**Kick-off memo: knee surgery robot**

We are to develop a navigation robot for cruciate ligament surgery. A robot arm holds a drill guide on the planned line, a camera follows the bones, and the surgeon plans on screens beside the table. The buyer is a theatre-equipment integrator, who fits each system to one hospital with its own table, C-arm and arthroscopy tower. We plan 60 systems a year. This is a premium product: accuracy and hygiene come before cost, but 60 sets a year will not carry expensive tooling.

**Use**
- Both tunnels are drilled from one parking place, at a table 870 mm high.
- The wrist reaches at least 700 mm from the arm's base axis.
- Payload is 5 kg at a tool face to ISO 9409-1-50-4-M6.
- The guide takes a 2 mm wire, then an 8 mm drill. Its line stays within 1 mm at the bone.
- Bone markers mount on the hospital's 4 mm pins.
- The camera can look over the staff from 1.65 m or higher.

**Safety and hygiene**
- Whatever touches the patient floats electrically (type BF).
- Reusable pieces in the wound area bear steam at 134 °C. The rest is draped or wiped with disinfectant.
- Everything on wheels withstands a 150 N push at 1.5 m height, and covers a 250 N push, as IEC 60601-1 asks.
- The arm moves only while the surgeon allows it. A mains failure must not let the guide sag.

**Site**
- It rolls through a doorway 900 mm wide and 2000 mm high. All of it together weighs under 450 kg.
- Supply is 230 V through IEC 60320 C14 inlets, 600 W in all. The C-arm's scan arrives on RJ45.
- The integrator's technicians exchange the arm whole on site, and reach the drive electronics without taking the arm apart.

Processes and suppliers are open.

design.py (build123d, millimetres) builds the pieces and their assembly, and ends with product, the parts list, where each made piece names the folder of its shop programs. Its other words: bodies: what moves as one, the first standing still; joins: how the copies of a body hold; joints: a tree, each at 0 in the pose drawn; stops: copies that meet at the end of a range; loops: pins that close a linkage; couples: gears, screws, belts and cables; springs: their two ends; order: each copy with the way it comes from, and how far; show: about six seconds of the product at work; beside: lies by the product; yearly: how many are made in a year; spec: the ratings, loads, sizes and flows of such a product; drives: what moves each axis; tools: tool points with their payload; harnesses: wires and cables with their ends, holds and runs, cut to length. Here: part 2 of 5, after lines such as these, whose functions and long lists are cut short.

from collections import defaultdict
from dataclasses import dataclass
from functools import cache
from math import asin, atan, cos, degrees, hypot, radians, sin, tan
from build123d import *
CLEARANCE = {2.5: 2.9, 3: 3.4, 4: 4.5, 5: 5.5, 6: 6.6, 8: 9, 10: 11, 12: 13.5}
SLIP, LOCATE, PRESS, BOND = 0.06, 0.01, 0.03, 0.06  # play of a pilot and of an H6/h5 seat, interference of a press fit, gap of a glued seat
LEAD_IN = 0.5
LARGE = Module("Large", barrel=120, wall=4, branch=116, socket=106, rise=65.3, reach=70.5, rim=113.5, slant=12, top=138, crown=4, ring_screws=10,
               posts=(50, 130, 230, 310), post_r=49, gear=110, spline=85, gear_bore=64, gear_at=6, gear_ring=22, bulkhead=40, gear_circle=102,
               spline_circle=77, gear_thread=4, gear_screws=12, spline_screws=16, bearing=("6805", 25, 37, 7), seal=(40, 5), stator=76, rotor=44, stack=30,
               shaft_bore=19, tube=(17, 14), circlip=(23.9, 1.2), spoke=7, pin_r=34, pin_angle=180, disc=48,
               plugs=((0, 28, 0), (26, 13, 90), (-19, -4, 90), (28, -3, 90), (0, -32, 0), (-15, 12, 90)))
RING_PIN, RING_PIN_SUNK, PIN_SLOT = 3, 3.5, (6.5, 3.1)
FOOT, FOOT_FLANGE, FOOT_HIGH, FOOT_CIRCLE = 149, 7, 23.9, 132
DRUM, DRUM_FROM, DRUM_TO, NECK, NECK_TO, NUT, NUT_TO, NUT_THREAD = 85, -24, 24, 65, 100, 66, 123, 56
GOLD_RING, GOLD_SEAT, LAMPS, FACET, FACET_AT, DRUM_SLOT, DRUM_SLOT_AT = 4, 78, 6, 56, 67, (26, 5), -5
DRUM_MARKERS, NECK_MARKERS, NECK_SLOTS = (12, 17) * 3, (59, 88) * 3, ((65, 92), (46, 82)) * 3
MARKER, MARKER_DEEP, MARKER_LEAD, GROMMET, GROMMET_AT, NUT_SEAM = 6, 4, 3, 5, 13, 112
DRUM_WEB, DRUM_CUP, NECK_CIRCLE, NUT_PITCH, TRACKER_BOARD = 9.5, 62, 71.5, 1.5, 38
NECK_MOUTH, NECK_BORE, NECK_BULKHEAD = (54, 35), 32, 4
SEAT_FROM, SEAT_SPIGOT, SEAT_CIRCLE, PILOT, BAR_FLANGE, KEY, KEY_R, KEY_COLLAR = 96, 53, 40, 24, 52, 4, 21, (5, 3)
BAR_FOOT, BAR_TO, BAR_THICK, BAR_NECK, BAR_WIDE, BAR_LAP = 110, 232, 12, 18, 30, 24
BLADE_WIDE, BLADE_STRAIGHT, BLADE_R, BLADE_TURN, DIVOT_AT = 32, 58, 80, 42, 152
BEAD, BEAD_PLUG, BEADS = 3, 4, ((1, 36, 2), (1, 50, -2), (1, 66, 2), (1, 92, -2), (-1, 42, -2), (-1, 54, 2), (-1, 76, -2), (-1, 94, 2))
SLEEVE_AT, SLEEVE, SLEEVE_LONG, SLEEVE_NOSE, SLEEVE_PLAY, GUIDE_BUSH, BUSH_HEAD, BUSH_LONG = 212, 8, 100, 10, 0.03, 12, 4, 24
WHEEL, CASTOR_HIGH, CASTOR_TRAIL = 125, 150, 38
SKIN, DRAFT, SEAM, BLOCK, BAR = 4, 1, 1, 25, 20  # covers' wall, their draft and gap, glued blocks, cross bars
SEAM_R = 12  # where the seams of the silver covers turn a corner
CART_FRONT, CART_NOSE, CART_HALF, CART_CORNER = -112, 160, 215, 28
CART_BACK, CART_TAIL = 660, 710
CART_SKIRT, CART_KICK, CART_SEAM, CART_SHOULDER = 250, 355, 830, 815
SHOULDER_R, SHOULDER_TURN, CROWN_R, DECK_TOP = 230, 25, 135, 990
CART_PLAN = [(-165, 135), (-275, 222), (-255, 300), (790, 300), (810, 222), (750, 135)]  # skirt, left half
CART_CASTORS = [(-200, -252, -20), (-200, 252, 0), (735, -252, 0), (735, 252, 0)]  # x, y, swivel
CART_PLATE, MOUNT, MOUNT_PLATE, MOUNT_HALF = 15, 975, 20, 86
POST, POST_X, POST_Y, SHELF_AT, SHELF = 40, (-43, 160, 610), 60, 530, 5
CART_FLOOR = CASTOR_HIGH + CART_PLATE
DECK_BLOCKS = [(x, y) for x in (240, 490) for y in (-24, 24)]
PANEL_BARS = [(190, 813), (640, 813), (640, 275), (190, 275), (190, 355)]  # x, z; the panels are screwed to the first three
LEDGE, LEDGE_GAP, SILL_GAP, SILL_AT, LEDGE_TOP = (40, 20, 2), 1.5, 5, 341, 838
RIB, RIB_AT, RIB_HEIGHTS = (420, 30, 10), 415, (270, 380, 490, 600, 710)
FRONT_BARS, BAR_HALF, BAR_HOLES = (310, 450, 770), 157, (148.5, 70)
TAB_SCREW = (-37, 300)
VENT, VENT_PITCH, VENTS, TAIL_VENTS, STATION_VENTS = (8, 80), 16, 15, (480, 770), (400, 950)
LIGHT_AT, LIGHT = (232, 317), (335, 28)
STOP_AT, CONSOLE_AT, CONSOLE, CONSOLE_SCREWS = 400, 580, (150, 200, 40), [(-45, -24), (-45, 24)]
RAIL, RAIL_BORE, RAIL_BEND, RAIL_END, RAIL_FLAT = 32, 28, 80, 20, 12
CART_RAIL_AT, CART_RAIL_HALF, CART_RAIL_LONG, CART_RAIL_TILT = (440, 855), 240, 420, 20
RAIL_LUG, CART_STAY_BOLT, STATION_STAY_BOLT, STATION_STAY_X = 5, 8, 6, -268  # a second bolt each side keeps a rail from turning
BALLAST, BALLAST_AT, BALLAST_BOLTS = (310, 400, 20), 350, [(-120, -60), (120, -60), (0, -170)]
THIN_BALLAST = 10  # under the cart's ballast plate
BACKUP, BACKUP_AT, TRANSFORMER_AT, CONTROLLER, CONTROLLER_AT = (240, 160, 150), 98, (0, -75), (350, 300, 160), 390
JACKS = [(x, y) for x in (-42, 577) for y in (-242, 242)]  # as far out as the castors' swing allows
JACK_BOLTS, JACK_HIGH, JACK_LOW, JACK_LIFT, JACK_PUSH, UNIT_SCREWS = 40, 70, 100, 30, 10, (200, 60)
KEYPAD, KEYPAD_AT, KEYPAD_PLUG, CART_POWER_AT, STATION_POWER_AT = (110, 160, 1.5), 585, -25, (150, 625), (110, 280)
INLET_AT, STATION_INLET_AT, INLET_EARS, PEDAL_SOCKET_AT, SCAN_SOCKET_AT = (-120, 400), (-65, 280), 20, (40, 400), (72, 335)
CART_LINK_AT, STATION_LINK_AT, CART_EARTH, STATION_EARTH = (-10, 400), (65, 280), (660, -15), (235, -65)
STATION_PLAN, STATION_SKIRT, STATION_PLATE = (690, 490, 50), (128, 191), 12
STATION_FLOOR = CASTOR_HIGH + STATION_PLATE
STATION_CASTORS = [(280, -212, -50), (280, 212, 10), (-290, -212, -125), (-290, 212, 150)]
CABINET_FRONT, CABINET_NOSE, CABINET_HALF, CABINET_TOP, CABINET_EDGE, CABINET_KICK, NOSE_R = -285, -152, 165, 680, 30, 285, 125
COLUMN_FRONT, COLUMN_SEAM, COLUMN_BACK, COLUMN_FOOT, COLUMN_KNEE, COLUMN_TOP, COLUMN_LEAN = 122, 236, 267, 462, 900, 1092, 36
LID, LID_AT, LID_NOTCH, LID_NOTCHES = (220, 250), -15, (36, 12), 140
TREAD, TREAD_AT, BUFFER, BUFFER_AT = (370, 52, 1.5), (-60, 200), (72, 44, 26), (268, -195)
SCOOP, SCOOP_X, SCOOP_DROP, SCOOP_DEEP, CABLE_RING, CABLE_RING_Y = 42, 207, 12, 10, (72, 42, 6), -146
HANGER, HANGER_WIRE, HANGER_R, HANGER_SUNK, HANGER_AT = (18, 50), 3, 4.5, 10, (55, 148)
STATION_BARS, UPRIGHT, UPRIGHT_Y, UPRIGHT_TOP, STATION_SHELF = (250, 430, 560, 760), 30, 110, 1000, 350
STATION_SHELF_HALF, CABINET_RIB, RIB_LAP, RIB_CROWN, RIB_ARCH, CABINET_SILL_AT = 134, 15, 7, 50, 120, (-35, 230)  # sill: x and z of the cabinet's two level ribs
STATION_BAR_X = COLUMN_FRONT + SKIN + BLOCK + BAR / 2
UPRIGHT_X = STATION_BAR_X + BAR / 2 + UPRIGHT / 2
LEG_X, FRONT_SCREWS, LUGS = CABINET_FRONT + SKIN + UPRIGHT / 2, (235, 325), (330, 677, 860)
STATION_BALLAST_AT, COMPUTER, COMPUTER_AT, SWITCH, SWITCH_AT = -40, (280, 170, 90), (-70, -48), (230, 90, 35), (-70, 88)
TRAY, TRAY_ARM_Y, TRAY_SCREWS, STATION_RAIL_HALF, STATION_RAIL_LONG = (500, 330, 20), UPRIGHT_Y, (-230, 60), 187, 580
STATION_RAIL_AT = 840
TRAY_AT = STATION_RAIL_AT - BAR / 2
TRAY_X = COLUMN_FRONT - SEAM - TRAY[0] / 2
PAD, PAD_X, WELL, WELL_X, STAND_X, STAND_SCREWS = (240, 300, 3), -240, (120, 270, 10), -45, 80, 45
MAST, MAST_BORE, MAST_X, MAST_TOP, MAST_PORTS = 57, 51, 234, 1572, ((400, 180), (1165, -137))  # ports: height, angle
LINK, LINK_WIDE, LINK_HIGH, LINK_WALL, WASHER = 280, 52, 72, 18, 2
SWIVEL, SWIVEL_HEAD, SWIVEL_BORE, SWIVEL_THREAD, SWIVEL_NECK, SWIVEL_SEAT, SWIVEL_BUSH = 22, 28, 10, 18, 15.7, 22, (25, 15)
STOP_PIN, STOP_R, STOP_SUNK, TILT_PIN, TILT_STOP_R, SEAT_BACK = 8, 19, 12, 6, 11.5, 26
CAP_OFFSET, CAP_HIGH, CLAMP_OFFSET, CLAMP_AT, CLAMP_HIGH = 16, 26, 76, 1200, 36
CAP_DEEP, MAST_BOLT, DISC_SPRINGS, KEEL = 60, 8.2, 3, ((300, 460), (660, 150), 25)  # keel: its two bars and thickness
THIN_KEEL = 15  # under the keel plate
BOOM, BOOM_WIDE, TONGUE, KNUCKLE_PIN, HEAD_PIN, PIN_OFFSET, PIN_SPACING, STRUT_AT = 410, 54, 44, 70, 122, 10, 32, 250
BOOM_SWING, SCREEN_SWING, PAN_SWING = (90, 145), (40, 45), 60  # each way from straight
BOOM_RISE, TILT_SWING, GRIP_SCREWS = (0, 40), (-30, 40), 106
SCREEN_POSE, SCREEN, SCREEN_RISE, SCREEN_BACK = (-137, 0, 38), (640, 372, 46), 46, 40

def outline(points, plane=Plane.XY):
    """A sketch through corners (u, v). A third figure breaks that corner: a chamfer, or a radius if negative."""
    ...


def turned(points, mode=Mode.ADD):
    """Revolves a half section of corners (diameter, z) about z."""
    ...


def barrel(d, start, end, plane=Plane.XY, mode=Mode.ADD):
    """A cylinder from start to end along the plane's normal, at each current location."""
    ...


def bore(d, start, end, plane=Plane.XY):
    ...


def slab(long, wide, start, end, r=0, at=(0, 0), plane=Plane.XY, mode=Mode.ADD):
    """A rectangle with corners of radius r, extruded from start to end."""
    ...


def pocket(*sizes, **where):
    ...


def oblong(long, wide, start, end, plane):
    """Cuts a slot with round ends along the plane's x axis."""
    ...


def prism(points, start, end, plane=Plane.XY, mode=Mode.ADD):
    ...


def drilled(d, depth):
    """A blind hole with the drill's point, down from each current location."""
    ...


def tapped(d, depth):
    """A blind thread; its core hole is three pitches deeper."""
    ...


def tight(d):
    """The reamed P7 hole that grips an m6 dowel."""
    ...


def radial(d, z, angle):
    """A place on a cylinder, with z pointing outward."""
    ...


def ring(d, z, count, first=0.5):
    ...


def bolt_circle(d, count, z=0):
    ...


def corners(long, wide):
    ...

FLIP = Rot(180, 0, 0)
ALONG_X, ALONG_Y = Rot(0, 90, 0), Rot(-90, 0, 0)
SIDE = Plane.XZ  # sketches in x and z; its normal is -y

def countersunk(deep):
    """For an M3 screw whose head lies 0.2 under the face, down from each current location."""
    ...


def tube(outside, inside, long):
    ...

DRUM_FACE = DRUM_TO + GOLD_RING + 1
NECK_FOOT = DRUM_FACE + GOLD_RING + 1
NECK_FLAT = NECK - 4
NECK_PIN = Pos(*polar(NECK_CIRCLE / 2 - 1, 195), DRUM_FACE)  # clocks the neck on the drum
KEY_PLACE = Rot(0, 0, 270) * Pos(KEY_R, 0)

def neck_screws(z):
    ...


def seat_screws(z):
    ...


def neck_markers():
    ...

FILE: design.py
def make_tracker_neck():
    """Six facets carry infrared markers. It is turned from insulating laminate and closed at its end, so that seat, nut and guide float (type BF):
    2.5 mm or more of laminate lies between them and the markers' leads, and 60 mm of surface between them and the arm's metal."""
    pilot, (mouth, mouth_to), end = DRUM_FACE - 4, NECK_MOUTH, NECK_TO - 1
    with BuildPart() as piece:
        turned([(0, SEAT_FROM - NECK_BULKHEAD), (NECK_BORE, SEAT_FROM - NECK_BULKHEAD), (NECK_BORE, mouth_to, 4), (mouth, mouth_to), (mouth, pilot), (DRUM_CUP - SLIP, pilot, LEAD_IN),
                (DRUM_CUP - SLIP, DRUM_FACE), (GOLD_SEAT - BOND, DRUM_FACE, 0.3), (GOLD_SEAT - BOND, NECK_FOOT), (GOLD_SEAT + 2, NECK_FOOT), (GOLD_SEAT + 2, NECK_FOOT + 1.5),
                (NECK, NECK_FOOT + 1.5), (NECK, end, 1), (SEAT_SPIGOT, end, LEAD_IN), (SEAT_SPIGOT, SEAT_FROM), (0, SEAT_FROM)])
        for facet, (low, high) in zip(ring(NECK_FLAT, FACET_AT, LAMPS), NECK_SLOTS):
            pocket(FACET, 40, 0, 5, plane=Plane(facet))
            pocket(high - low, 5, -1.5, 0, 2.4, at=(FACET_AT - (low + high) / 2, 0), plane=Plane(facet))
        with Locations(*neck_markers()):
            bore(MARKER, -MARKER_DEEP, 0)
            bore(MARKER_LEAD, (NECK_BORE - NECK_FLAT) / 2 - 1, 0)
        with Locations(NECK_PIN * FLIP):
            drilled(RING_PIN + 0.05, 3)
        with Locations(*neck_screws(DRUM_FACE)):
            bore(CLEARANCE[3], 0, GOLD_RING + 3)
        with Locations(*seat_screws(SEAT_FROM)):
            tapped(3, 7.5)
        with Locations(KEY_PLACE * Pos(0, 0, SEAT_FROM)):
            drilled(KEY_COLLAR[0] + 0.1, KEY_COLLAR[1])
    return piece.part


def make_guide_seat():
    """Stays on the tracker; its bore is hardened and ground. The guide has 0.01 of play in it and 0.01 on the diamond pin:
    0.95 mrad, which is 0.09 mm at the sleeve's tip and 0.12 mm at the end of a 40 mm tunnel."""
    with BuildPart() as piece:
        turned([(PILOT, SEAT_FROM), (SEAT_SPIGOT - SLIP, SEAT_FROM, LEAD_IN), (SEAT_SPIGOT - SLIP, NECK_TO + 2), (NUT_THREAD, NECK_TO + 2), (NUT_THREAD, BAR_FOOT, 1), (PILOT, BAR_FOOT, LEAD_IN)])
        with Locations(*seat_screws(BAR_FOOT)):
            countersunk(BAR_FOOT - SEAT_FROM)
        with Locations(KEY_PLACE):
            bore(tight(KEY), SEAT_FROM, BAR_FOOT)
    return piece.part


def make_gold_ring():
    with BuildPart() as piece:
        turned([(GOLD_SEAT, 0, 0.3), (DRUM + 1, 0, 0.8), (DRUM + 1, GOLD_RING, 0.8), (GOLD_SEAT, GOLD_RING, 0.3)])
    return piece.part


def make_hand_nut():
    with BuildPart() as piece:
        turned([(NUT_THREAD, NECK_TO), (NUT, NECK_TO, 1), (NUT, NUT_SEAM), (NUT - 1, NUT_SEAM), (NUT - 1, NUT_SEAM + 1), (NUT, NUT_SEAM + 1), (NUT, NUT_TO, 2),
                (36, NUT_TO, 1), (36, BAR_FOOT + 7), (NUT_THREAD + 0.5, BAR_FOOT + 7), (NUT_THREAD + 0.5, BAR_FOOT + 1), (NUT_THREAD, BAR_FOOT + 1)])
        with Locations(*bolt_circle(50, 6, NUT_TO)):
            bore(8, -3, 0)
    return piece.part


BLADE_PLANE = Plane.ZX  # sketches in z and x; its normal is y
BLADE_SCREWS = [Pos(x, BAR_THICK / 2, BAR_TO + BAR_LAP / 2 + z) * ALONG_Y for x, z in corners(14, 12)]
GUIDE = Pos(0, -BAR_THICK / 2, SLEEVE_AT) * ALONG_Y
SLEEVE_LOCK, DIVOT = radial(BAR_WIDE, SLEEVE_AT, 180), radial(BAR_THICK, DIVOT_AT, -90)


def make_guide_bar():
    """Its foot is hardened, and ground on pilot, face and pin hole. A locator set in the divot checks its seating, and in the sleeve's mouth its turn."""
    half, neck, root = BAR_WIDE / 2, BAR_NECK / 2, NUT_TO + 3
    side = [(root - 1, neck + 6.8), (root, neck + 6.8), (root, neck, -6.5), (BAR_TO - 58, neck, -20), (BAR_TO - 44, half, -20), (BAR_TO + BAR_LAP, half)]
    with BuildPart() as piece:
        turned([(0, BAR_FOOT - 8), (PILOT - LOCATE, BAR_FOOT - 8, 1), (PILOT - LOCATE, BAR_FOOT), (BAR_FLANGE, BAR_FOOT), (BAR_FLANGE, BAR_FOOT + 7), (34, BAR_FOOT + 7), (34, root), (0, root)])
        prism(side + [(z, -x, *r) for z, x, *r in side[::-1]], -BAR_THICK / 2, BAR_THICK / 2, BLADE_PLANE)
        pocket(BAR_LAP, BAR_WIDE, -BAR_THICK / 2, 2, at=(BAR_TO + BAR_LAP / 2, 0), plane=BLADE_PLANE)
        with Locations(*BLADE_SCREWS):
            countersunk(BAR_THICK)
        with Locations(KEY_PLACE):
            bore(KEY + LOCATE, BAR_FOOT, BAR_FOOT + 7)
        with Locations(GUIDE):
            bore(GUIDE_BUSH, 0, BAR_THICK)
        with Locations(SLEEVE_LOCK):
            bore(4, -BAR_WIDE / 2, 0)
        with Locations(DIVOT):
            drilled(8, 0.5)
    return piece.part


def bead_holes():
    """The mouths of the beads' holes, on the blade's two edges."""
    places = []
    for side, along, off in BEADS:
        bend = Rot(degrees(max(along - BLADE_STRAIGHT, 0) / BLADE_R), 0, 0)
        places.append(Pos(side * BLADE_WIDE / 2, -BLADE_R, BAR_TO + min(along, BLADE_STRAIGHT)) * bend * Pos(0, BLADE_R + off) * Rot(0, side * 90, 0))
    return places


def make_bead_plug():
    """Pressed in flush over a bead; it is of the blade's material, so steam opens no gap."""
    with BuildPart() as piece:
        turned([(0, -BEAD_PLUG), (BEAD + PRESS, -BEAD_PLUG, 0.3), (BEAD + PRESS, 0), (0, 0)])
    return piece.part


def make_guide_blade():
    """The registration plate: radiolucent, it lies by the knee during the scan. Its eight beads show in the scan, and their places are
    measured to the tool's markers and stored, which ties the scan to camera and arm."""
    knee = BAR_TO + BLADE_STRAIGHT
    long = BLADE_STRAIGHT + (BLADE_R - BAR_THICK / 2) * sin(radians(BLADE_TURN))
    with BuildPart() as piece:
        with BuildSketch(Plane.YZ):
            with BuildLine():
                Line((0, BAR_TO), (0, knee))
                CenterArc((-BLADE_R, knee), BLADE_R, 0, BLADE_TURN + 5)
            trace(line_width=BAR_THICK)
        extrude(amount=BLADE_WIDE / 2, both=True)
        prism([(BAR_TO, -BLADE_WIDE / 2), (BAR_TO + long, -BLADE_WIDE / 2, -12), (BAR_TO + long, BLADE_WIDE / 2, -12), (BAR_TO, BLADE_WIDE / 2)], -60, 20, BLADE_PLANE, Mode.INTERSECT)
        pocket(BAR_LAP + 0.6, BLADE_WIDE, 2, BAR_THICK, at=(BAR_TO + BAR_LAP / 2, 0), plane=BLADE_PLANE)
        with Locations(*BLADE_SCREWS):
            bore(3, -BAR_THICK, 0)
        with Locations(*bead_holes()):
            drilled(tight(BEAD), BEAD_PLUG + 0.8 * BEAD)  # the bead sits in the drill's cone
    return piece.part


def make_guide_bush():
    """A headed drill bush, pressed in from the drill's side. Sleeve and 8 mm drill run in it with 0.03 of play."""
    inside, seat = SLEEVE + SLEEVE_PLAY, GUIDE_BUSH + PRESS
    with BuildPart() as piece:
        turned([(inside, -BUSH_HEAD, LEAD_IN), (GUIDE_BUSH + 4, -BUSH_HEAD, LEAD_IN), (GUIDE_BUSH + 4, 0), (seat, 0), (seat, BAR_THICK), (GUIDE_BUSH - 0.4, BAR_THICK + 1),
                (GUIDE_BUSH - 0.4, BUSH_LONG, LEAD_IN), (inside, BUSH_LONG, LEAD_IN)])
        with Locations(radial(seat, BAR_THICK / 2, 180)):
            bore(CLEARANCE[4], -seat / 2, 0)
    return piece.part


def make_drill_sleeve():
    """Slides down onto the bone, is locked by the thumb screw, and guides a 2 mm Kirschner wire; it is drawn out over the wire for the 8 mm drill."""
    with BuildPart() as piece:
        turned([(2.1, -8), (12, -8, LEAD_IN), (12, 0), (SLEEVE, 0), (SLEEVE, SLEEVE_LONG - SLEEVE_NOSE), (4, SLEEVE_LONG), (2.1, SLEEVE_LONG)])
    return piece.part


# ================================================================ pieces of both carts
def box_tube(size, wall, long):
    with BuildPart() as piece:
        slab(size, size, 0, long, wall + 1)
        pocket(size - 2 * wall, size - 2 * wall, 0, long, 1)
    return piece.part


def make_cross_bar():
    """Lies along y. Screws pass through it into the covers' blocks."""
    with BuildPart() as piece:
        Box(BAR, 2 * BAR_HALF, BAR)
        with Locations(*[Pos(0, side * y, 0) * ALONG_X for y in BAR_HOLES for side in (-1, 1)]):
            bore(CLEARANCE[4], -BAR, BAR)
    return piece.part


def end_tapped_bar(half, thread):
    with BuildPart() as piece:
        Box(BAR, 2 * half, BAR)
        with Locations(Pos(0, half, 0) * ALONG_Y, Pos(0, -half, 0) * ALONG_Y * FLIP):
            tapped(thread, 2.5 * thread)
    return piece.part


def make_rail_bar(): return end_tapped_bar(BAR_HALF, 8)
def make_panel_bar(): return end_tapped_bar(CART_HALF - SKIN, 5)


def glued_block(long):
    """Glued inside a cover; takes a thread-forming screw from z = 0."""
    with BuildPart() as piece:
        slab(BLOCK, BLOCK, -long, 0)
        drilled(3.3, 16)
    return piece.part


def make_thin_ballast_plate():
    with BuildPart() as piece:
        slab(*BALLAST[:2], 0, THIN_BALLAST, 10)
        with Locations(*BALLAST_BOLTS):
            bore(CLEARANCE[10], 0, THIN_BALLAST)
    return piece.part


def make_ballast_plate():
    with BuildPart() as piece:
        slab(*BALLAST[:2], 0, BALLAST[2], 10)
        with Locations(*BALLAST_BOLTS):
            bore(CLEARANCE[10], 0, BALLAST[2])
        with Locations(*backup_feet()):
            bore(5, 0, BALLAST[2])
        with Locations(TRANSFORMER_AT):
            bore(8, 0, BALLAST[2])
    return piece.part


def backup_feet(y=BACKUP_AT):
    return [(u, y + v) for u, v in corners(BACKUP[0] + 24, BACKUP[1] - 40)]


def rail(half, long):
    """A U of tube that opens toward -x; its bolts lie on the y axis."""
    with BuildPart() as piece:
        with BuildLine() as path:
            FilletPolyline((RAIL_END, -half), (long, -half), (long, half), (RAIL_END, half), radius=RAIL_BEND)
        with BuildSketch(Plane.YZ.offset(RAIL_END)):
            with Locations((-half, 0)):
                Circle(RAIL / 2)
                Circle(RAIL_BORE / 2, mode=Mode.SUBTRACT)
        sweep(path=path.line)
    return piece.part


def make_cart_rail(): return rail(CART_RAIL_HALF, CART_RAIL_LONG)
def make_station_rail(): return rail(STATION_RAIL_HALF, STATION_RAIL_LONG)
def make_cart_rail_spacer(): return tube(20, 9, CART_RAIL_HALF - RAIL_FLAT - BAR_HALF)
def make_station_rail_spacer(): return tube(20, 9, STATION_RAIL_HALF - RAIL_FLAT - BAR_HALF)
def make_cart_rail_stay(): return tube(20, CLEARANCE[CART_STAY_BOLT], CART_RAIL_HALF - RAIL / 2 - RAIL_LUG - BAR_HALF)
def make_station_rail_stay(): return tube(16, CLEARANCE[STATION_STAY_BOLT], STATION_RAIL_HALF - RAIL / 2 - RAIL_LUG - TRAY_ARM_Y - BAR / 2)
def make_cart_rail_lug(): return rail_lug(CART_STAY_BOLT)
def make_station_rail_lug(): return rail_lug(STATION_STAY_BOLT)


def rail_lug(bolt):
    """Welded to the inner side of a rail; its bolt passes under the tube."""
    drop = RAIL / 2 + bolt
    with BuildPart() as piece:
        prism([(-20, drop + 3, -3), (-11, -11, -8), (11, -11, -8), (20, drop + 3, -3)], 0, RAIL_LUG)
        bore(CLEARANCE[bolt], 0, RAIL_LUG)
    return piece.part


CART_RAIL = Pos(CART_RAIL_AT[0], 0, CART_RAIL_AT[1]) * Rot(0, -CART_RAIL_TILT, 0)
CART_STAY_DROP = RAIL / 2 + CART_STAY_BOLT
CART_STAY = CART_RAIL * Pos((PANEL_BARS[1][0] - CART_RAIL_AT[0]) / cos(radians(CART_RAIL_TILT)) - CART_STAY_DROP * tan(radians(CART_RAIL_TILT)), 0, -CART_STAY_DROP)
STATION_STAY = Pos(STATION_STAY_X, 0, STATION_RAIL_AT - RAIL / 2 - STATION_STAY_BOLT)


def make_rail_end():
    """Domed plug; its bolt runs along x, with the head on +x."""
    with BuildPart() as piece:
        turned([(0, -RAIL_END - 15), (RAIL_BORE - 0.2, -RAIL_END - 15, 1), (RAIL_BORE - 0.2, -RAIL_END), (RAIL, -RAIL_END), (RAIL, 26, -14), (0, 26)])
        bore(CLEARANCE[8], -RAIL, RAIL, Plane.YZ)
        bore(14, 5, RAIL, Plane.YZ)
        pocket(2 * RAIL, 2 * RAIL, -RAIL, -RAIL_FLAT, at=(0, RAIL - 12), plane=Plane.YZ)
    return piece.part


def inlet_cutout(wall, y, z):
    """For an IEC 60320 C14 inlet module."""
    pocket(28.6, 48.6, 0, SKIN, 3.5, at=(y, z), plane=wall)
    with Locations((0, y - INLET_EARS, z), (0, y + INLET_EARS, z)):
        bore(CLEARANCE[3], 0, SKIN, wall)


def vents(wall, z):
    """A row of slots, too narrow for a finger."""
    with BuildSketch(wall) as row:
        with Locations((0, z)), GridLocations(VENT_PITCH, 0, VENTS, 1):
            SlotOverall(VENT[1], VENT[0], rotation=90)
    extrude(row.sketch, SKIN, dir=wall.z_dir, mode=Mode.SUBTRACT)


def wrap(half, deep, r, high, holes=(), d=5.5):
    """A strip bent hot into a shallow U: its face lies at x = 0, its legs reach to x = deep. holes: (y, z) in the face."""
    with BuildPart() as piece:
        prism([(deep, half), (0, half, -r), (0, -half, -r), (deep, -half), (deep, SKIN - half), (SKIN, SKIN - half, SKIN - r), (SKIN, half - SKIN, SKIN - r), (deep, half - SKIN)], 0, high)
        for y, z in holes:
            with Locations((0, y, z)):
                bore(d, 0, SKIN, Plane.YZ)
    return piece.part


def formed(body, keep):
    """A formed cover: body(0) less body(SKIN), trimmed to the box keep."""
    (x0, x1), (y0, y1), (z0, z1) = keep
    add(body(0))
    add(body(SKIN), mode=Mode.SUBTRACT)
    slab(x1 - x0, y1 - y0, z0, z1, at=((x0 + x1) / 2, (y0 + y1) / 2), mode=Mode.INTERSECT)


def round_corner(x, z, side):
    """Rounds a cover's lower corner on both flanks; side: the way along x in which the cover lies."""
    reach = 2 * SEAM_R
    prism([(x - side, z - 1), (x + side * reach, z - 1), (x + side * reach, z), (x, z, -SEAM_R), (x, z + reach), (x - side, z + reach)], *ANY, SIDE, Mode.SUBTRACT)


ANY = (-2000, 2000)
TRIM = 10  # forming tools run this far past the trimmed edge


def drawn(plan, plane, deep, edge, inset, draft=DRAFT):
    """The shape of a forming tool: plan rises from plane with draft, and its top edge is rounded. inset takes a wall off."""
    with BuildPart() as body:
        with BuildSketch(plane.offset(-TRIM - inset)):
            add(outline(plan))
            offset(amount=(TRIM + inset) * tan(radians(draft)) - inset)
        extrude(amount=deep + TRIM, taper=draft, dir=plane.z_dir)
        fillet(body.faces().sort_by(Axis(plane.origin, plane.z_dir))[-1].edges(), edge - inset)
    return body.part


# ================================================================ arm cart
def cart_plan():
    return [(x, -y, -30) for x, y in CART_PLAN] + [(x, y, -30) for x, y in CART_PLAN[::-1]]


def cart_section(bottom):
    """Across the cart (y, z): upright sides, a long shoulder arc, a tighter crown arc and a flat deck."""
    shoulder = SHOULDER_R * tan(radians(SHOULDER_TURN / 2))
    crown = CROWN_R * tan(radians(45 - SHOULDER_TURN / 2))
    knee, eave = CART_SHOULDER + shoulder, CART_HALF - (shoulder + crown) * sin(radians(SHOULDER_TURN))
    half = [(CART_HALF, bottom, -CART_CORNER - 12), (CART_HALF, knee, 10 - SHOULDER_R), (eave, DECK_TOP, 5 - CROWN_R)]
    return half + [(-y, z, r) for y, z, r in half[::-1]]


@cache
def cart_skirt_body(inset):
    return drawn(cart_plan(), Plane.XY.offset(CASTOR_HIGH), CART_SKIRT - CASTOR_HIGH, 14, inset, 3)


@cache
def cart_nose_body(inset):
    plane = Plane((CART_NOSE, 0, 0), x_dir=(0, -1, 0), z_dir=(-1, 0, 0))
    return drawn(cart_section(CART_KICK - 50), plane, CART_NOSE - CART_FRONT, CART_CORNER, inset)


@cache
def cart_tail_body(inset):
    return drawn(cart_section(CART_SKIRT - 50), Plane.YZ.offset(CART_BACK), CART_TAIL - CART_BACK, CART_CORNER, inset, 3)


@cache
def deck_body(inset):
    """A shallow arch with sloping ends, so that the deck lifts off its tool."""
    low, front, back = CART_SEAM - TRIM / 2 - inset, CART_NOSE - TRIM - inset, CART_BACK + TRIM + inset
    with BuildPart() as body:
        with BuildSketch(Plane.YZ):
            add(outline(cart_section(CART_SKIRT)))
            offset(amount=-inset) if inset else None
        extrude(amount=CART_TAIL, dir=(1, 0, 0))
        prism([(front - 20, low), (back + 20, low), (back, DECK_TOP + 1), (front, DECK_TOP + 1)], -CART_HALF, CART_HALF, SIDE, Mode.INTERSECT)
    return body.part


SKIRT_POSTS = [(x, side * y) for x, y in ((-125, 170), (290, 250), (650, 250)) for side in (-1, 1)]
SKIRT_POST = CART_SKIRT - SKIN - CART_FLOOR


def make_cart_skirt():
    with BuildPart() as piece:
        formed(cart_skirt_body, (ANY, ANY, (CASTOR_HIGH, CART_SKIRT)))
        half = [(CART_FRONT + 24, CART_HALF - 3, -12), (CART_BACK + 14, CART_HALF - 3, -6), (CART_BACK + 14, 80, -6), (CART_TAIL - 3, 80, -6)]
        prism(half + [(x, -y, r) for x, y, r in half[::-1]], CART_SKIRT - SKIN, CART_SKIRT, mode=Mode.SUBTRACT)
    return piece.part


def make_cover_block(): return glued_block(BLOCK)
def make_skirt_block(): return glued_block(SKIRT_POST)


COLLAR_SCREWS = [Pos(x, y, DECK_TOP - (CART_NOSE - x) * tan(radians(DRAFT))) for x, y in corners(162, 28)]
COLLAR_GRIP, COLLAR_TOP = 2.2, DECK_TOP + 13


def make_cart_nose():
    with BuildPart() as piece:
        formed(cart_nose_body, ((CART_FRONT, CART_NOSE - SEAM), ANY, (CART_KICK, 2000)))
        round_corner(CART_NOSE - SEAM, CART_KICK, -1)
        bore(FOOT + 3, MOUNT - 20, DECK_TOP)
        with Locations(*COLLAR_SCREWS):
            bore(4, -SKIN - 1, 1)
    return piece.part


def make_cart_tail():
    with BuildPart() as piece:
        formed(cart_tail_body, ((CART_BACK + SEAM, CART_TAIL), ANY, (CART_SKIRT + SEAM, 2000)))
        wall = Plane.YZ.offset(CART_TAIL - SKIN)
        inlet_cutout(wall, *INLET_AT)
        for z in TAIL_VENTS:
            vents(wall, z)
        with Locations((0, *PEDAL_SOCKET_AT), (0, *CART_LINK_AT)):
            bore(16.5, 0, SKIN, wall)
        with Locations((0, *CART_POWER_AT)):
            bore(22.5, 0, SKIN, wall)
        with Locations(*[(0, y, z) for y, z in TAIL_LUGS]):
            bore(CLEARANCE[6], 0, SKIN, wall)
    return piece.part


TAIL_LUGS = [(y, z) for y in (-POST_Y, POST_Y) for z in (330, 880)]


def lug(long):
    with BuildPart() as piece:
        slab(BAR, BAR, -long, 0)
        tapped(6, 16)
    return piece.part


def make_tail_lug(): return lug(CART_TAIL - SKIN - POST_X[2] - POST / 2)
def make_column_lug(): return lug(COLUMN_BACK - SKIN - UPRIGHT_X - UPRIGHT / 2)


def make_deck():
    with BuildPart() as piece:
        formed(deck_body, ((CART_NOSE, CART_BACK), ANY, (CART_SEAM, 2000)))
        with Locations((STOP_AT, 0)):
            bore(22.5, MOUNT, DECK_TOP)
        with Locations((KEYPAD_AT, KEYPAD_PLUG)):
            bore(20, MOUNT, DECK_TOP)
        with Locations(*[(CONSOLE_AT + x, y) for x, y in CONSOLE_SCREWS]):
            bore(CLEARANCE[4], MOUNT, DECK_TOP)
        with Locations(CART_RAIL.position, CART_STAY.position):
            bore(22, -CART_HALF, CART_HALF, SIDE)
    return piece.part


def make_seam_gasket():
    """Closed-cell foam on each end of the deck, squeezed by a third against nose and tail. Flat, in the cart's y and z."""
    with BuildPart() as piece:
        with BuildSketch():
            add(outline(cart_section(CART_SKIRT)))
            offset(amount=-SKIN, mode=Mode.SUBTRACT)
            Rectangle(4 * CART_HALF, 2 * CART_SEAM, mode=Mode.SUBTRACT)
        extrude(amount=1.5 * SEAM, dir=(0, 0, 1))
    return piece.part


def make_collar_seal():
    """Grips the first joint's barrel, turns just clear of the collar, and sheds spills over its gap."""
    return tube(LARGE.barrel + 10, LARGE.barrel - 0.6, 1)


def make_side_panel():
    """Flat, in the cart's x and z."""
    front, bottom = CART_FRONT + CART_CORNER + 8 + SEAM, CART_SKIRT + SEAM
    with BuildPart() as piece:
        prism([(front, bottom), (CART_BACK, bottom), (CART_BACK, CART_SEAM - SEAM), (CART_NOSE, CART_SEAM - SEAM), (CART_NOSE, CART_KICK - SEAM, -SEAM_R - SEAM), (front, CART_KICK - SEAM)], 0, SKIN)
        pocket(*LIGHT, 0, SKIN, 4, at=LIGHT_AT)
        with Locations(*PANEL_BARS[:3], TAB_SCREW):
            bore(CLEARANCE[5], 0, SKIN)
    return piece.part


def make_panel_rib():
    """Solvent-bonded on edge to the inside of a side panel."""
    with BuildPart() as piece:
        long, deep, thick = RIB
        prism([(-long / 2, 0), (long / 2, 0), (long / 2, deep, 15), (-long / 2, deep, 15)], -thick / 2, thick / 2)
    return piece.part


def make_light_lens():
    with BuildPart() as piece:
        slab(LIGHT[0] - 0.6, LIGHT[1] - 0.6, 0, 5, 4)
    return piece.part


def make_cart_kick_panel():
    return wrap(CART_HALF, CART_CORNER + 8, CART_CORNER, CART_KICK - CART_SKIRT - 2 * SEAM)

def collar_half(side):
    """Rises from the nose to the first joint; it comes off for the foot's bolts."""
    low = DECK_TOP - 10
    with BuildPart() as piece:
        turned([(LARGE.barrel + 4, COLLAR_TOP), (LARGE.barrel + 10, COLLAR_TOP, -2), (FOOT + 6, low + 13, -20), (FOOT + 26, low + 11), (FOOT + 26, low), (FOOT - 2, low), (FOOT - 2, low + 12), (LARGE.barrel + 4, low + 20)])
        add(cart_nose_body(0), mode=Mode.SUBTRACT)
        with Locations(*COLLAR_SCREWS):
            bore(CLEARANCE[3], -1, COLLAR_GRIP)
            bore(6.6, COLLAR_GRIP, 15)
        slab(200, 100, low, low + 30, at=(0, side * 50.2), mode=Mode.INTERSECT)
    return piece.part


def make_near_collar(): return collar_half(-1)
def make_far_collar(): return collar_half(1)


def make_console():
    long, wide, high = CONSOLE
    with BuildPart() as piece:
        slab(long, wide, DECK_TOP - 10, DECK_TOP + high, 10, at=(CONSOLE_AT, 0))
        fillet(piece.faces().sort_by(Axis.Z)[-1].edges(), 5)
        pocket(long - 6, wide - 6, DECK_TOP - 10, DECK_TOP + high - 4, 7, at=(CONSOLE_AT, 0))
        pocket(*KEYPAD[:2], DECK_TOP + high - KEYPAD[2], DECK_TOP + high, 6, at=(KEYPAD_AT, 0))
        pocket(22, 12, DECK_TOP, DECK_TOP + high, 2, at=(KEYPAD_AT, KEYPAD_PLUG))
        with Locations(*[(CONSOLE_AT + x, y, DECK_TOP) for x, y in CONSOLE_SCREWS]):
            barrel(11, 0, high - 3)
            bore(3.3, 0, 14)
        add(deck_body(0), mode=Mode.SUBTRACT)
    return piece.part


JACK_PLACES = [Pos(x, y) for x, y in JACKS]


def make_cart_chassis():
    with BuildPart() as piece:
        with BuildSketch():
            add(outline(cart_plan()))
            offset(amount=-8)
        extrude(amount=CART_PLATE, dir=(0, 0, 1))
        with Locations(*[c[:2] for c in CART_CASTORS]):
            bore(12, 0, CART_PLATE)
        with Locations(*[(BALLAST_AT + x, y) for x, y in BALLAST_BOLTS]):
            bore(10, 0, CART_PLATE)
        with Locations(CART_EARTH):
            bore(5, 0, CART_PLATE)
        with Locations(*SKIRT_POSTS):
            bore(6, 0, CART_PLATE)
        with Locations(*JACK_PLACES):
            bore(54, 0, CART_PLATE)
            with Locations((-JACK_BOLTS, 0), (JACK_BOLTS, 0)):
                bore(8, 0, CART_PLATE)
    return piece.part


def make_cart_post(): return box_tube(POST, 3, MOUNT - MOUNT_PLATE - CART_FLOOR)
def make_cart_beam(): return box_tube(POST, 3, POST_X[2] - POST_X[1] - POST)


def ledge(long):
    wide, deep, wall = LEDGE
    with BuildPart() as piece:
        slab(wide, deep, 0, long, wall + 1)
        pocket(wide - 2 * wall, deep - 2 * wall, 0, long, 1)
    return piece.part


def make_front_stile(): return ledge(PANEL_BARS[0][1] + BAR / 2 - SILL_AT)
def make_rear_stile(): return ledge(PANEL_BARS[1][1] - PANEL_BARS[2][1] - BAR)
def make_top_ledge(): return ledge(PANEL_BARS[1][0] - PANEL_BARS[0][0] - BAR)
def make_panel_sill(): return ledge(PANEL_BARS[3][0] - TAB_SCREW[0] - BAR)


def make_panel_post():
    """Carries the front end of a side panel and of its two sills."""
    with BuildPart() as piece:
        slab(BAR, BAR, 0, SILL_AT - CART_FLOOR)
        with Locations((0, 0, TAB_SCREW[1] - CART_FLOOR)):
            bore(5, -BAR, BAR, SIDE)
    return piece.part


def make_mount_plate():
    with BuildPart() as piece:
        slab(268, 2 * MOUNT_HALF, 0, MOUNT_PLATE, 10, at=(54, 0))
        bore(60, 0, MOUNT_PLATE)
        with Locations(*bolt_circle(FOOT_CIRCLE, 4)):
            bore(8, 0, MOUNT_PLATE)
        with PolarLocations(FOOT_CIRCLE / 2, 2):
            bore(tight(8), 0, MOUNT_PLATE)
    return piece.part


def make_deck_plate():
    with BuildPart() as piece:
        slab(450, 2 * MOUNT_HALF, 0, 6, at=(413, 0))
        with Locations((STOP_AT, 0)):
            bore(70, 0, 6)
        with Locations((KEYPAD_AT, KEYPAD_PLUG)):
            bore(26, 0, 6)
        with Locations(*DECK_BLOCKS):
            bore(5, 0, 6)
    return piece.part


def make_cart_shelf():
    with BuildPart() as piece:
        slab(POST_X[2] - POST_X[1] - POST, CONTROLLER[1], 0, SHELF, 8, at=((POST_X[1] + POST_X[2]) / 2, 0))
        with Locations(*[(CONTROLLER_AT + x, y) for x, y in corners(*UNIT_SCREWS)]):
            bore(CLEARANCE[5], 0, SHELF)
    return piece.part


# ================================================================ workstation
def station_plan():
    long, wide, r = STATION_PLAN
    return [(-long / 2 - 5, -wide / 2, -r), (long / 2 - 5, -wide / 2, -r), (long / 2 - 5, wide / 2, -r), (-long / 2 - 5, wide / 2, -r)]


STATION_BLOCKS = corners(380, 400)
STATION_BALLAST = Pos(STATION_BALLAST_AT, 0) * Rot(0, 0, 90)


@cache
def station_skirt_body(inset):
    return drawn(station_plan(), Plane.XY.offset(STATION_SKIRT[0]), STATION_SKIRT[1] - STATION_SKIRT[0], 12, inset, 3)


def make_station_skirt():
    with BuildPart() as piece:
        formed(station_skirt_body, (ANY, ANY, STATION_SKIRT))
        pocket(COLUMN_BACK - CABINET_FRONT - 4, 2 * CABINET_HALF - 12, STATION_SKIRT[1] - SKIN, STATION_SKIRT[1], 26, at=((COLUMN_BACK + CABINET_FRONT) / 2, 0))
    return piece.part


def make_tread_strip():
    with BuildPart() as piece:
        slab(*TREAD[:2], 0, TREAD[2], 18)
    return piece.part


def make_station_chassis():
    with BuildPart() as piece:
        with BuildSketch():
            add(outline(station_plan()))
            offset(amount=-8)
        extrude(amount=STATION_PLATE, dir=(0, 0, 1))
        with Locations(*[c[:2] for c in STATION_CASTORS]):
            bore(12, 0, STATION_PLATE)
        with Locations(*[STATION_BALLAST * Pos(*p) for p in BALLAST_BOLTS]):
            bore(10, 0, STATION_PLATE)
        with Locations(STATION_EARTH):
            bore(5, 0, STATION_PLATE)
        with Locations(*STATION_BLOCKS):
            bore(CLEARANCE[4], 0, STATION_PLATE)
    return piece.part


def keel_plate(thick):
    """Two of one outline are welded under the chassis, between the castors: with screen and boom swung to one side, the workstation stands a push of 150 N at 1.5 m."""
    with BuildPart() as piece:
        with BuildSketch() as cross:
            with Locations((-5, 0)):
                for bar in KEEL[:2]:
                    Rectangle(*bar)
            fillet(cross.vertices(), 30)
        extrude(amount=thick)
    return piece.part


def make_keel_plate(): return keel_plate(KEEL[2])
def make_thin_keel_plate(): return keel_plate(THIN_KEEL)


def make_upright(): return box_tube(UPRIGHT, 3, UPRIGHT_TOP - STATION_FLOOR)


def make_shelf_leg():
    with BuildPart() as piece:
        slab(UPRIGHT, UPRIGHT, 0, STATION_SHELF - STATION_FLOOR)
        with Locations(*[radial(UPRIGHT, z - STATION_FLOOR, 180) for z in FRONT_SCREWS]):
            tapped(5, 12)
    return piece.part


MAST_BOLTS = [radial(MAST, z - STATION_FLOOR, angle + 90) for z, angle in ((MAST_TOP - CAP_DEEP / 2, 0), (CLAMP_AT + CLAMP_HIGH / 2, SCREEN_POSE[0]))]


def make_mast():
    with BuildPart() as piece:
        add(tube(MAST, MAST_BORE, MAST_TOP - STATION_FLOOR))
        with Locations(*[radial(MAST, z - STATION_FLOOR, angle) for z, angle in MAST_PORTS]):
            bore(22, -9, 1)
        with Locations(*MAST_BOLTS):
            bore(MAST_BOLT, -MAST - 1, 1)
    return piece.part


def make_mast_brace():
    """Ties the mast to the tops of the uprights."""
    with BuildPart() as piece:
        slab(60, 2 * UPRIGHT_Y + 44, 0, SHELF, 4, at=(UPRIGHT_X + 8, 0))
        with Locations((MAST_X, 0)):
            bore(MAST + 0.2, 0, SHELF)
    return piece.part


def make_station_shelf():
    front, back = LEG_X - UPRIGHT / 2 + 2, UPRIGHT_X - UPRIGHT / 2
    with BuildPart() as piece:
        slab(back - front, 2 * STATION_SHELF_HALF, 0, SHELF, 4, at=((front + back) / 2, 0))
        with Locations(COMPUTER_AT, SWITCH_AT):
            with Locations(*corners(*UNIT_SCREWS)):
                bore(CLEARANCE[5], 0, SHELF)
    return piece.part


def rounded_block(side, back, edge, inset):
    """A side outline (x, z) carried across the cabinet's width, drafted from x = back toward the front, with its side edges rounded."""
    wide, lean = CABINET_HALF - inset, 400 * tan(radians(DRAFT))
    with BuildPart() as body:
        with BuildSketch(SIDE):
            add(outline(side))
            offset(amount=-inset, kind=Kind.INTERSECTION) if inset else None
        extrude(amount=2 * CABINET_HALF, both=True)
        prism([(back + 400, -wide - lean), (back + 400, wide + lean), (back - 400, wide - lean), (back - 400, lean - wide)], 0, 2000, mode=Mode.INTERSECT)
        rear = body.part.bounding_box().max.X
        fillet([e for e in body.edges() if abs(e.center().Y) > CABINET_HALF / 2 and e.center().X < rear - 1], edge - inset)
    return body.part


@cache
def cabinet_nose_body(inset):
    back, lean = CABINET_NOSE + TRIM + SKIN, (CABINET_NOSE - CABINET_FRONT) * tan(radians(DRAFT))
    side = [(back, CABINET_KICK - 55), (back, CABINET_TOP), (CABINET_FRONT, CABINET_TOP - 1.2 * lean, -NOSE_R), (CABINET_FRONT, CABINET_KICK - 45, -CABINET_EDGE - 5)]
    return rounded_block(side, CABINET_NOSE, CABINET_EDGE, inset)


@cache
def column_body(inset):
    back, top = COLUMN_SEAM + TRIM + SKIN, COLUMN_TOP + 40
    side = [(back, COLUMN_FOOT - 40), (back, top + 6), (COLUMN_FRONT + COLUMN_LEAN + 14, top, -22), (COLUMN_FRONT, COLUMN_KNEE + 90, -500), (COLUMN_FRONT, COLUMN_FOOT - 32, -22)]
    return rounded_block(side, COLUMN_SEAM, 14, inset)


def make_cabinet_nose():
    with BuildPart() as piece:
        formed(cabinet_nose_body, ((CABINET_FRONT, CABINET_NOSE - SEAM), ANY, (CABINET_KICK, 2000)))
        round_corner(CABINET_NOSE - SEAM, CABINET_KICK, -1)
        with Locations(*[(CABINET_FRONT, y, FRONT_SCREWS[1]) for y in (-UPRIGHT_Y, UPRIGHT_Y)]):
            bore(CLEARANCE[5], 0, SKIN, Plane.YZ)
    return piece.part


COLUMN_PORT = (-132, 875)  # cables of the lower screen and mouse


def scoop_outline(plane, rim, gap=0):
    """The tongue of the column's cap that reaches down into the flank, below its rim."""
    with BuildSketch(plane) as sketch:
        with Locations((SCOOP_X, rim - SCOOP_DROP)):
            Circle(SCOOP / 2 + gap)
            Rectangle(2 * SCOOP, SCOOP, align=(Align.CENTER, Align.MIN), mode=Mode.SUBTRACT)
            Rectangle(SCOOP + 2 * gap, SCOOP_DROP + SKIN, align=(Align.CENTER, Align.MIN))
    return sketch.sketch


def make_column_front():
    with BuildPart() as piece:
        formed(column_body, ((COLUMN_FRONT, COLUMN_SEAM - SEAM), ANY, (COLUMN_FOOT, COLUMN_TOP - 0.1)))
        round_corner(COLUMN_FRONT, COLUMN_FOOT, 1)
        extrude(scoop_outline(SIDE, COLUMN_TOP, SEAM / 2), CABINET_HALF, both=True, mode=Mode.SUBTRACT)
        wall = Plane.YZ.offset(COLUMN_FRONT)
        for y in (-TRAY_ARM_Y, TRAY_ARM_Y):
            pocket(BAR + 4, BAR + 4, 0, SKIN, 3.5, at=(y, TRAY_AT - BAR / 2), plane=wall)
        pocket(28, 24, 0, SKIN, 8, at=COLUMN_PORT, plane=wall)
        with Locations((STATION_BAR_X, 0, STATION_RAIL_AT)):
            bore(22, -CABINET_HALF, CABINET_HALF, SIDE)
    return piece.part


def make_cabinet():
    """Both sides and the top, bent hot from one sheet."""
    bottom, front = STATION_SKIRT[1] + SEAM, CABINET_FRONT + CABINET_EDGE + 8 + SEAM
    half, edge, step = CABINET_HALF, CABINET_EDGE, COLUMN_FRONT - SEAM
    with BuildPart() as piece:
        prism([(half, bottom), (half, CABINET_TOP, -edge), (-half, CABINET_TOP, -edge), (-half, bottom), (SKIN - half, bottom), (SKIN - half, CABINET_TOP - SKIN, SKIN - edge),
               (half - SKIN, CABINET_TOP - SKIN, SKIN - edge), (half - SKIN, bottom)], front, COLUMN_SEAM, Plane.YZ)
        prism(cabinet_side(), -half, half, SIDE, Mode.INTERSECT)
        pocket(LID[0] - 30, LID[1] - 30, CABINET_TOP - SKIN, CABINET_TOP, 20, at=(LID_AT, 0))
        with Locations(*LID_SCREWS):
            bore(4, CABINET_TOP - SKIN, CABINET_TOP)
    return piece.part


def cabinet_side():
    bottom, front, step, back = STATION_SKIRT[1] + SEAM, CABINET_FRONT + CABINET_EDGE + 8 + SEAM, COLUMN_FRONT - SEAM, COLUMN_SEAM - SEAM
    return [(CABINET_NOSE, CABINET_TOP), (CABINET_NOSE, CABINET_KICK - SEAM, -SEAM_R - SEAM), (front, CABINET_KICK - SEAM), (front, bottom), (back, bottom),
            (back, COLUMN_FOOT - SEAM), (step, COLUMN_FOOT - SEAM, -SEAM_R - SEAM), (step, CABINET_TOP)]


def make_cabinet_rib():
    """Solvent-bonded inside the cabinet's front edge, on a level rib along each side's foot. It ties the sides together and straddles the shelf,
    and its rebate laps the nose's seam from behind. Flat, in the workstation's y and z."""
    foot, inside, crown = CABINET_SILL_AT[1] + RIB[2] / 2, STATION_SHELF_HALF + SEAM, CABINET_TOP - SKIN - RIB_CROWN
    with BuildPart() as piece:
        for inset, start, end in ((SKIN, 0, CABINET_RIB - RIB_LAP), (SKIN + SEAM, -RIB_LAP, 0)):
            half, top, corner = CABINET_HALF - inset, CABINET_TOP - inset, CABINET_EDGE - inset
            prism([(half, foot), (half, top, -corner), (-half, top, -corner), (-half, foot)], start, end)
        prism([(inside, foot), (inside, crown, -RIB_ARCH), (-inside, crown, -RIB_ARCH), (-inside, foot)], -RIB_LAP, CABINET_RIB - RIB_LAP, mode=Mode.SUBTRACT)
    return piece.part


LID_SCREWS = [(LID_AT + x, y) for x, y in corners(LID[0] - 16, LID[1] - 16)]


def make_cabinet_lid():
    with BuildPart() as piece:
        slab(*LID, 0, 2, 8, at=(LID_AT, 0))
        for x, y in corners(LID_NOTCHES, LID[1]):
            oblong(*LID_NOTCH, 0, 2, Plane((LID_AT + x, y, 0)))
        with Locations(*LID_SCREWS):
            bore(CLEARANCE[3], 0, 2)
    return piece.part


def make_cabinet_kick_panel():
    bottom = STATION_SKIRT[1] + SEAM
    return wrap(CABINET_HALF, CABINET_EDGE + 8, CABINET_EDGE, CABINET_KICK - SEAM - bottom, [(y, FRONT_SCREWS[0] - bottom) for y in (-UPRIGHT_Y, UPRIGHT_Y)])


def back_cover(bottom, top):
    holes = [(y, z - bottom) for y in (-UPRIGHT_Y, UPRIGHT_Y) for z in LUGS if bottom < z < top]
    return wrap(CABINET_HALF, COLUMN_BACK - COLUMN_SEAM, 14, top - bottom, holes, CLEARANCE[6])


def make_cabinet_back():
    bottom = STATION_SKIRT[1] + SEAM
    with BuildPart() as piece:
        add(back_cover(bottom, COLUMN_FOOT - SEAM))
        inlet_cutout(Plane.YZ, -STATION_INLET_AT[0], STATION_INLET_AT[1] - bottom)
        vents(Plane.YZ, STATION_VENTS[0] - bottom)
        with Locations((0, -STATION_LINK_AT[0], STATION_LINK_AT[1] - bottom)):
            bore(16.5, 0, SKIN, Plane.YZ)
        with Locations(*[(0, -y, z - bottom) for y, z in (STATION_POWER_AT, SCAN_SOCKET_AT)]):
            bore(22.5, 0, SKIN, Plane.YZ)
    return piece.part


def make_column_back():
    with BuildPart() as piece:
        add(back_cover(COLUMN_FOOT, COLUMN_TOP))
        vents(Plane.YZ, STATION_VENTS[1] - COLUMN_FOOT)
    return piece.part


def make_column_cap():
    """Closes the column round the mast. A tongue on each side, scooped out for a finger, locates it."""
    front = COLUMN_FRONT + COLUMN_LEAN
    long, middle = COLUMN_BACK - front, (COLUMN_BACK + front) / 2
    with BuildPart() as finger:
        Sphere(SCOOP / 2)
        barrel(SCOOP, 0, SCOOP)
    with BuildPart() as piece:
        slab(long, 2 * CABINET_HALF, 0, 16, 14, at=(middle, 0))
        fillet(piece.faces().sort_by(Axis.Z)[-1].edges(), 12)
        slab(long, 130, 0, 56, 22, at=(middle, 0))
        fillet(piece.faces().sort_by(Axis.Z)[-1].edges(), 3)
        pocket(long - 10, 2 * CABINET_HALF - 16, 0, 12, 9, at=(middle, 0))
        pocket(long - 8, 122, 0, 52, 18, at=(middle, 0))
        for side in (-1, 1):
            flank, thick = side * (CABINET_HALF - SEAM / 2), SCOOP_DEEP + SKIN
            extrude(scoop_outline(SIDE.offset(-flank), 0), thick, dir=(0, -side, 0))
            slab(SCOOP, thick - 6, 0, 13, at=(SCOOP_X, flank - side * (thick / 2 + 3)))
            with Locations((SCOOP_X, flank + side * (SCOOP / 2 - SCOOP_DEEP), -SCOOP_DROP)):
                add(finger.part, mode=Mode.SUBTRACT)
        with Locations((SCOOP_X, CABLE_RING_Y)):
            barrel(12, 6, 13)
            bore(CABLE_RING[2] + 0.2, 6, 16)
        with Locations((MAST_X, 0)):
            bore(MAST + 0.3, 0, 56)
    return piece.part


def make_tray_arm():
    front, back = STATION_STAY_X - 12, STATION_BAR_X + BAR / 2
    with BuildPart() as piece:
        slab(back - front, BAR, -BAR, 0, at=((front + back) / 2, 0))
        with Locations(*[(x, 0) for x in TRAY_SCREWS]):
            bore(CLEARANCE[4], -BAR, 0)
        with Locations(Pos(0, 0, -TRAY_AT) * STATION_STAY):
            bore(STATION_STAY_BOLT, -BAR, BAR, SIDE)
    return piece.part


TRAY_HOLES = [(x, y) for x in TRAY_SCREWS for y in (-TRAY_ARM_Y, TRAY_ARM_Y)]
PAN, PAN_X, PAN_SHEET, CORBEL = (370, 290), -67, 1.5, (50, 20)


def make_tray():
    with BuildPart() as piece:
        slab(*TRAY[:2], 0, TRAY[2], 24, at=(TRAY_X, 0))
        pocket(PAD[0] + 1, PAD[1] + 1, TRAY[2] - 2, TRAY[2], 10, at=(PAD_X, 0))
        pocket(*WELL[:2], TRAY[2] - WELL[2], TRAY[2], 12, at=(WELL_X, 0))
        with Locations(*[Pos(*p) * FLIP for p in TRAY_HOLES]):
            drilled(3.3, 13)
        with Locations((STAND_X, -STAND_SCREWS), (STAND_X, STAND_SCREWS)):
            bore(CLEARANCE[5], 0, TRAY[2])
    return piece.part


def make_mouse_pad():
    with BuildPart() as piece:
        slab(*PAD[:2], 0, PAD[2], 10)
        with Locations((PAD[0] / 2 - 18, PAD[1] / 2 - 50)):
            bore(14, 0, PAD[2])
    return piece.part


def make_tray_pan():
    """Folded cover under the tray's arms."""
    half, t, high = PAN[1] / 2, PAN_SHEET, BAR + 1
    with BuildPart() as piece:
        prism([(half, high), (half, 0, -2 * t), (-half, 0, -2 * t), (-half, high), (t - half, high), (t - half, t, -t), (half - t, t, -t), (half - t, high)],
              PAN_X - PAN[0] / 2, PAN_X + PAN[0] / 2, Plane.YZ)
        with Locations(*TRAY_HOLES):
            bore(CLEARANCE[4], 0, t)
    return piece.part


def make_tray_corbel():
    """Blends the pan into the column; its origin is the pan's rear edge."""
    long, deep = CORBEL
    with BuildPart() as piece:
        prism([(0, 0), (-long, 0), (-long, -2), (deep - 2 - long, -deep), (0, -deep)], -PAN[1] / 2 + 3, PAN[1] / 2 - 3, SIDE)
    return piece.part


def make_rear_handle():
    """A closed loop behind the column; x = 0 lies on the cover."""
    with BuildPart() as piece:
        slab(105, 320, -12, 12, 18, at=(52.5, 0))
        pocket(63, 272, -12, 12, 12, at=(49.5, 0))
        chamfer(piece.faces().sort_by(Axis.Z)[-1].edges() + piece.faces().sort_by(Axis.Z)[0].edges(), 3)
        with Locations((0, -UPRIGHT_Y), (0, UPRIGHT_Y)):
            bore(CLEARANCE[6], 0, 18, Plane.YZ)
            bore(11, 10, 105, Plane.YZ)
        with Locations(*[Pos(HANGER_AT[0] + x, y, -12) * FLIP for x, y in corners(HANGER[0], 2 * HANGER_AT[1])]):
            drilled(HANGER_WIRE + 0.1, HANGER_SUNK)
    return piece.part


def make_hanger():
    """A wire loop under the rear handle, for the strap of a coiled lead."""
    half, drop = HANGER[0] / 2, HANGER[1]
    with BuildPart() as piece:
        with BuildLine() as path:
            FilletPolyline((-half, 0, HANGER_SUNK), (-half, 0, -drop), (half, 0, -drop), (half, 0, HANGER_SUNK), radius=HANGER_R)
        with BuildSketch(Plane.XY.offset(HANGER_SUNK)):
            with Locations((-half, 0)):
                Circle(HANGER_WIRE / 2)
        sweep(path=path.line)
    return piece.part


def make_cord_hook():
    with BuildPart() as piece:
        turned([(CLEARANCE[6], 0), (22, 0), (22, 40, -2), (30, 40), (30, 46, 1.5), (11, 46), (11, 10), (CLEARANCE[6], 10)])
    return piece.part


# ================================================================ camera boom and screen arm
def swivel_seat(place, deep=40):
    """Takes a hollow swivel pin (M18x1.5) and its stop pin. place: z points toward the link."""
    with Locations(place):
        bore(SWIVEL, -3, 0)
        bore(SWIVEL_THREAD, -deep, 0)
        with Locations((-STOP_R, 0)):
            drilled(tight(STOP_PIN), STOP_SUNK + 1.5)


def swivel_eye(place, swing, deep):
    """The link's side of a swivel, with the stop pin's groove. place: z points into the link."""
    with Locations(place):
        bore(SWIVEL_BUSH[0], 0, LINK_WALL)
        bore(SWIVEL_HEAD + 2, LINK_WALL, deep)
    with BuildSketch(Plane(place)) as groove:
        SlotArc(Edge.make_circle(STOP_R, start_angle=181 - swing, end_angle=179 + swing), STOP_PIN + 0.6)
    extrude(groove.sketch, 7, dir=Plane(place).z_dir, mode=Mode.SUBTRACT)


def make_swivel_pin():
    """Hollow for the cable. z = 0 lies on the seat's face; a pin spanner draws it onto its shoulder, with thread-locker."""
    head = WASHER + LINK_WALL + 1
    with BuildPart() as piece:
        turned([(SWIVEL_BORE, -SWIVEL_SEAT, LEAD_IN), (SWIVEL_THREAD, -SWIVEL_SEAT, 1), (SWIVEL_THREAD, -6), (SWIVEL_NECK, -6), (SWIVEL_NECK, -3), (SWIVEL - SLIP, -3, LEAD_IN), (SWIVEL - SLIP, head),
                (SWIVEL_HEAD, head), (SWIVEL_HEAD, head + 4, LEAD_IN), (SWIVEL_BORE, head + 4, 1.5)])
        with Locations((-10, 0, head + 4), (10, 0, head + 4)):
            drilled(3, 2)
    return piece.part


def make_swivel_washer():
    with BuildPart() as piece:
        add(tube(LINK_WIDE - 2, SWIVEL + 0.3, WASHER))
        with Locations((-STOP_R, 0)):
            bore(STOP_PIN + 0.3, 0, WASHER)
    return piece.part


TILT_STOP = Pos(-TILT_STOP_R, TONGUE / 2, 0) * ALONG_Y


def stop_slot(ends):
    """Through a hinge's far cheek, for the pin in the tongue; ends: the cheek's angles above level."""
    with BuildSketch(SIDE) as slot:
        SlotArc(Edge.make_circle(TILT_STOP_R, start_angle=181 - max(ends), end_angle=179 - min(ends)), TILT_PIN + 0.5)
    extrude(slot.sketch, -BOOM_WIDE, mode=Mode.SUBTRACT)


def make_hinge_washer(): return tube(34, 8.3, 1)


def make_tilt_washer():
    with BuildPart() as piece:
        add(make_hinge_washer())
        with Locations((-TILT_STOP_R, 0)):
            bore(TILT_PIN + 0.3, 0, 1)
    return piece.part


def make_boom_spacer():
    """Centres the gas spring's eye; the lower link stops against it at the top of the boom's rise."""
    return tube(round(2 * (PIN_SPACING * cos(radians(BOOM_RISE[1])) - 9)), 8.2, 14.8)


LINK_FAR = Pos(LINK, 0, LINK_HIGH) * FLIP
LINK_WINDOW = (LINK - 44, LINK_HIGH - 2 * LINK_WALL)
PRY_HOLE = radial(LINK_WIDE, LINK_HIGH - 8, 205)  # a pin through it lifts the plug
LINK_SCREWS = [(LINK / 2 + x, LINK_HIGH / 2 + z) for x, z in corners(LINK - 90, LINK_HIGH - 20)]


def level_link(swing):
    """A channel joins the two hollow pins; it is open toward -y, under a cover."""
    with BuildPart() as piece:
        with BuildSketch():
            with Locations((LINK / 2, 0)):
                SlotCenterToCenter(LINK, LINK_WIDE)
        extrude(amount=LINK_HIGH)
        pocket(LINK - 12, LINK_WINDOW[1], -12, LINK_WIDE / 2, 7, at=(LINK / 2, LINK_HIGH / 2), plane=SIDE)
        swivel_eye(Pos(), swing[0], LINK_HIGH)
        swivel_eye(LINK_FAR, swing[1], LINK_HIGH)
        with Locations(PRY_HOLE):
            bore(4, -LINK_WIDE / 4, 0)
        with Locations(*[Pos(x, -LINK_WIDE / 2, z) * ALONG_Y * FLIP for x, z in LINK_SCREWS]):
            tapped(3, 6)
    return piece.part


def make_boom_link(): return level_link(BOOM_SWING)
def make_screen_link(): return level_link(SCREEN_SWING)


def make_link_cover():
    with BuildPart() as piece:
        slab(LINK - 2, LINK_HIGH - 6, 0, 1, 6, at=(LINK / 2, LINK_HIGH / 2))
        with Locations(*LINK_SCREWS):
            bore(CLEARANCE[3], 0, 1)
    return piece.part


def mast_screws(low, high):
    return [radial(MAST + 15, z, a) for z in (low + 7, high - 7) for a in (90, 180)]


def mast_seat(low, high):
    """A bolt through the mast carries weight and twist; two rows of set screws take up the play."""
    bore(MAST + 0.3, low, high)
    with Locations(*mast_screws(low, high)):
        bore(6, -9, 0)
    with Locations((0, 0, (low + high) / 2)):
        bore(MAST_BOLT, -MAST, MAST, SIDE)


def make_mast_cap():
    with BuildPart() as piece:
        slab(MAST + 45, MAST + 15, -CAP_DEEP, CAP_HIGH, 22, at=(15, 0))
        slab(MAST + 49, MAST + 19, 1, CAP_HIGH, 24, at=(15, 0))
        mast_seat(-CAP_DEEP, 0)
        swivel_seat(Pos(CAP_OFFSET, 0, CAP_HIGH))
    return piece.part


def make_screen_collar():
    with BuildPart() as piece:
        slab(CLAMP_OFFSET + 62, MAST + 15, 0, CLAMP_HIGH, 24, at=(CLAMP_OFFSET / 2 - 5, 0))
        mast_seat(0, CLAMP_HIGH)
        swivel_seat(Pos(CLAMP_OFFSET, 0, CLAMP_HIGH))
    return piece.part
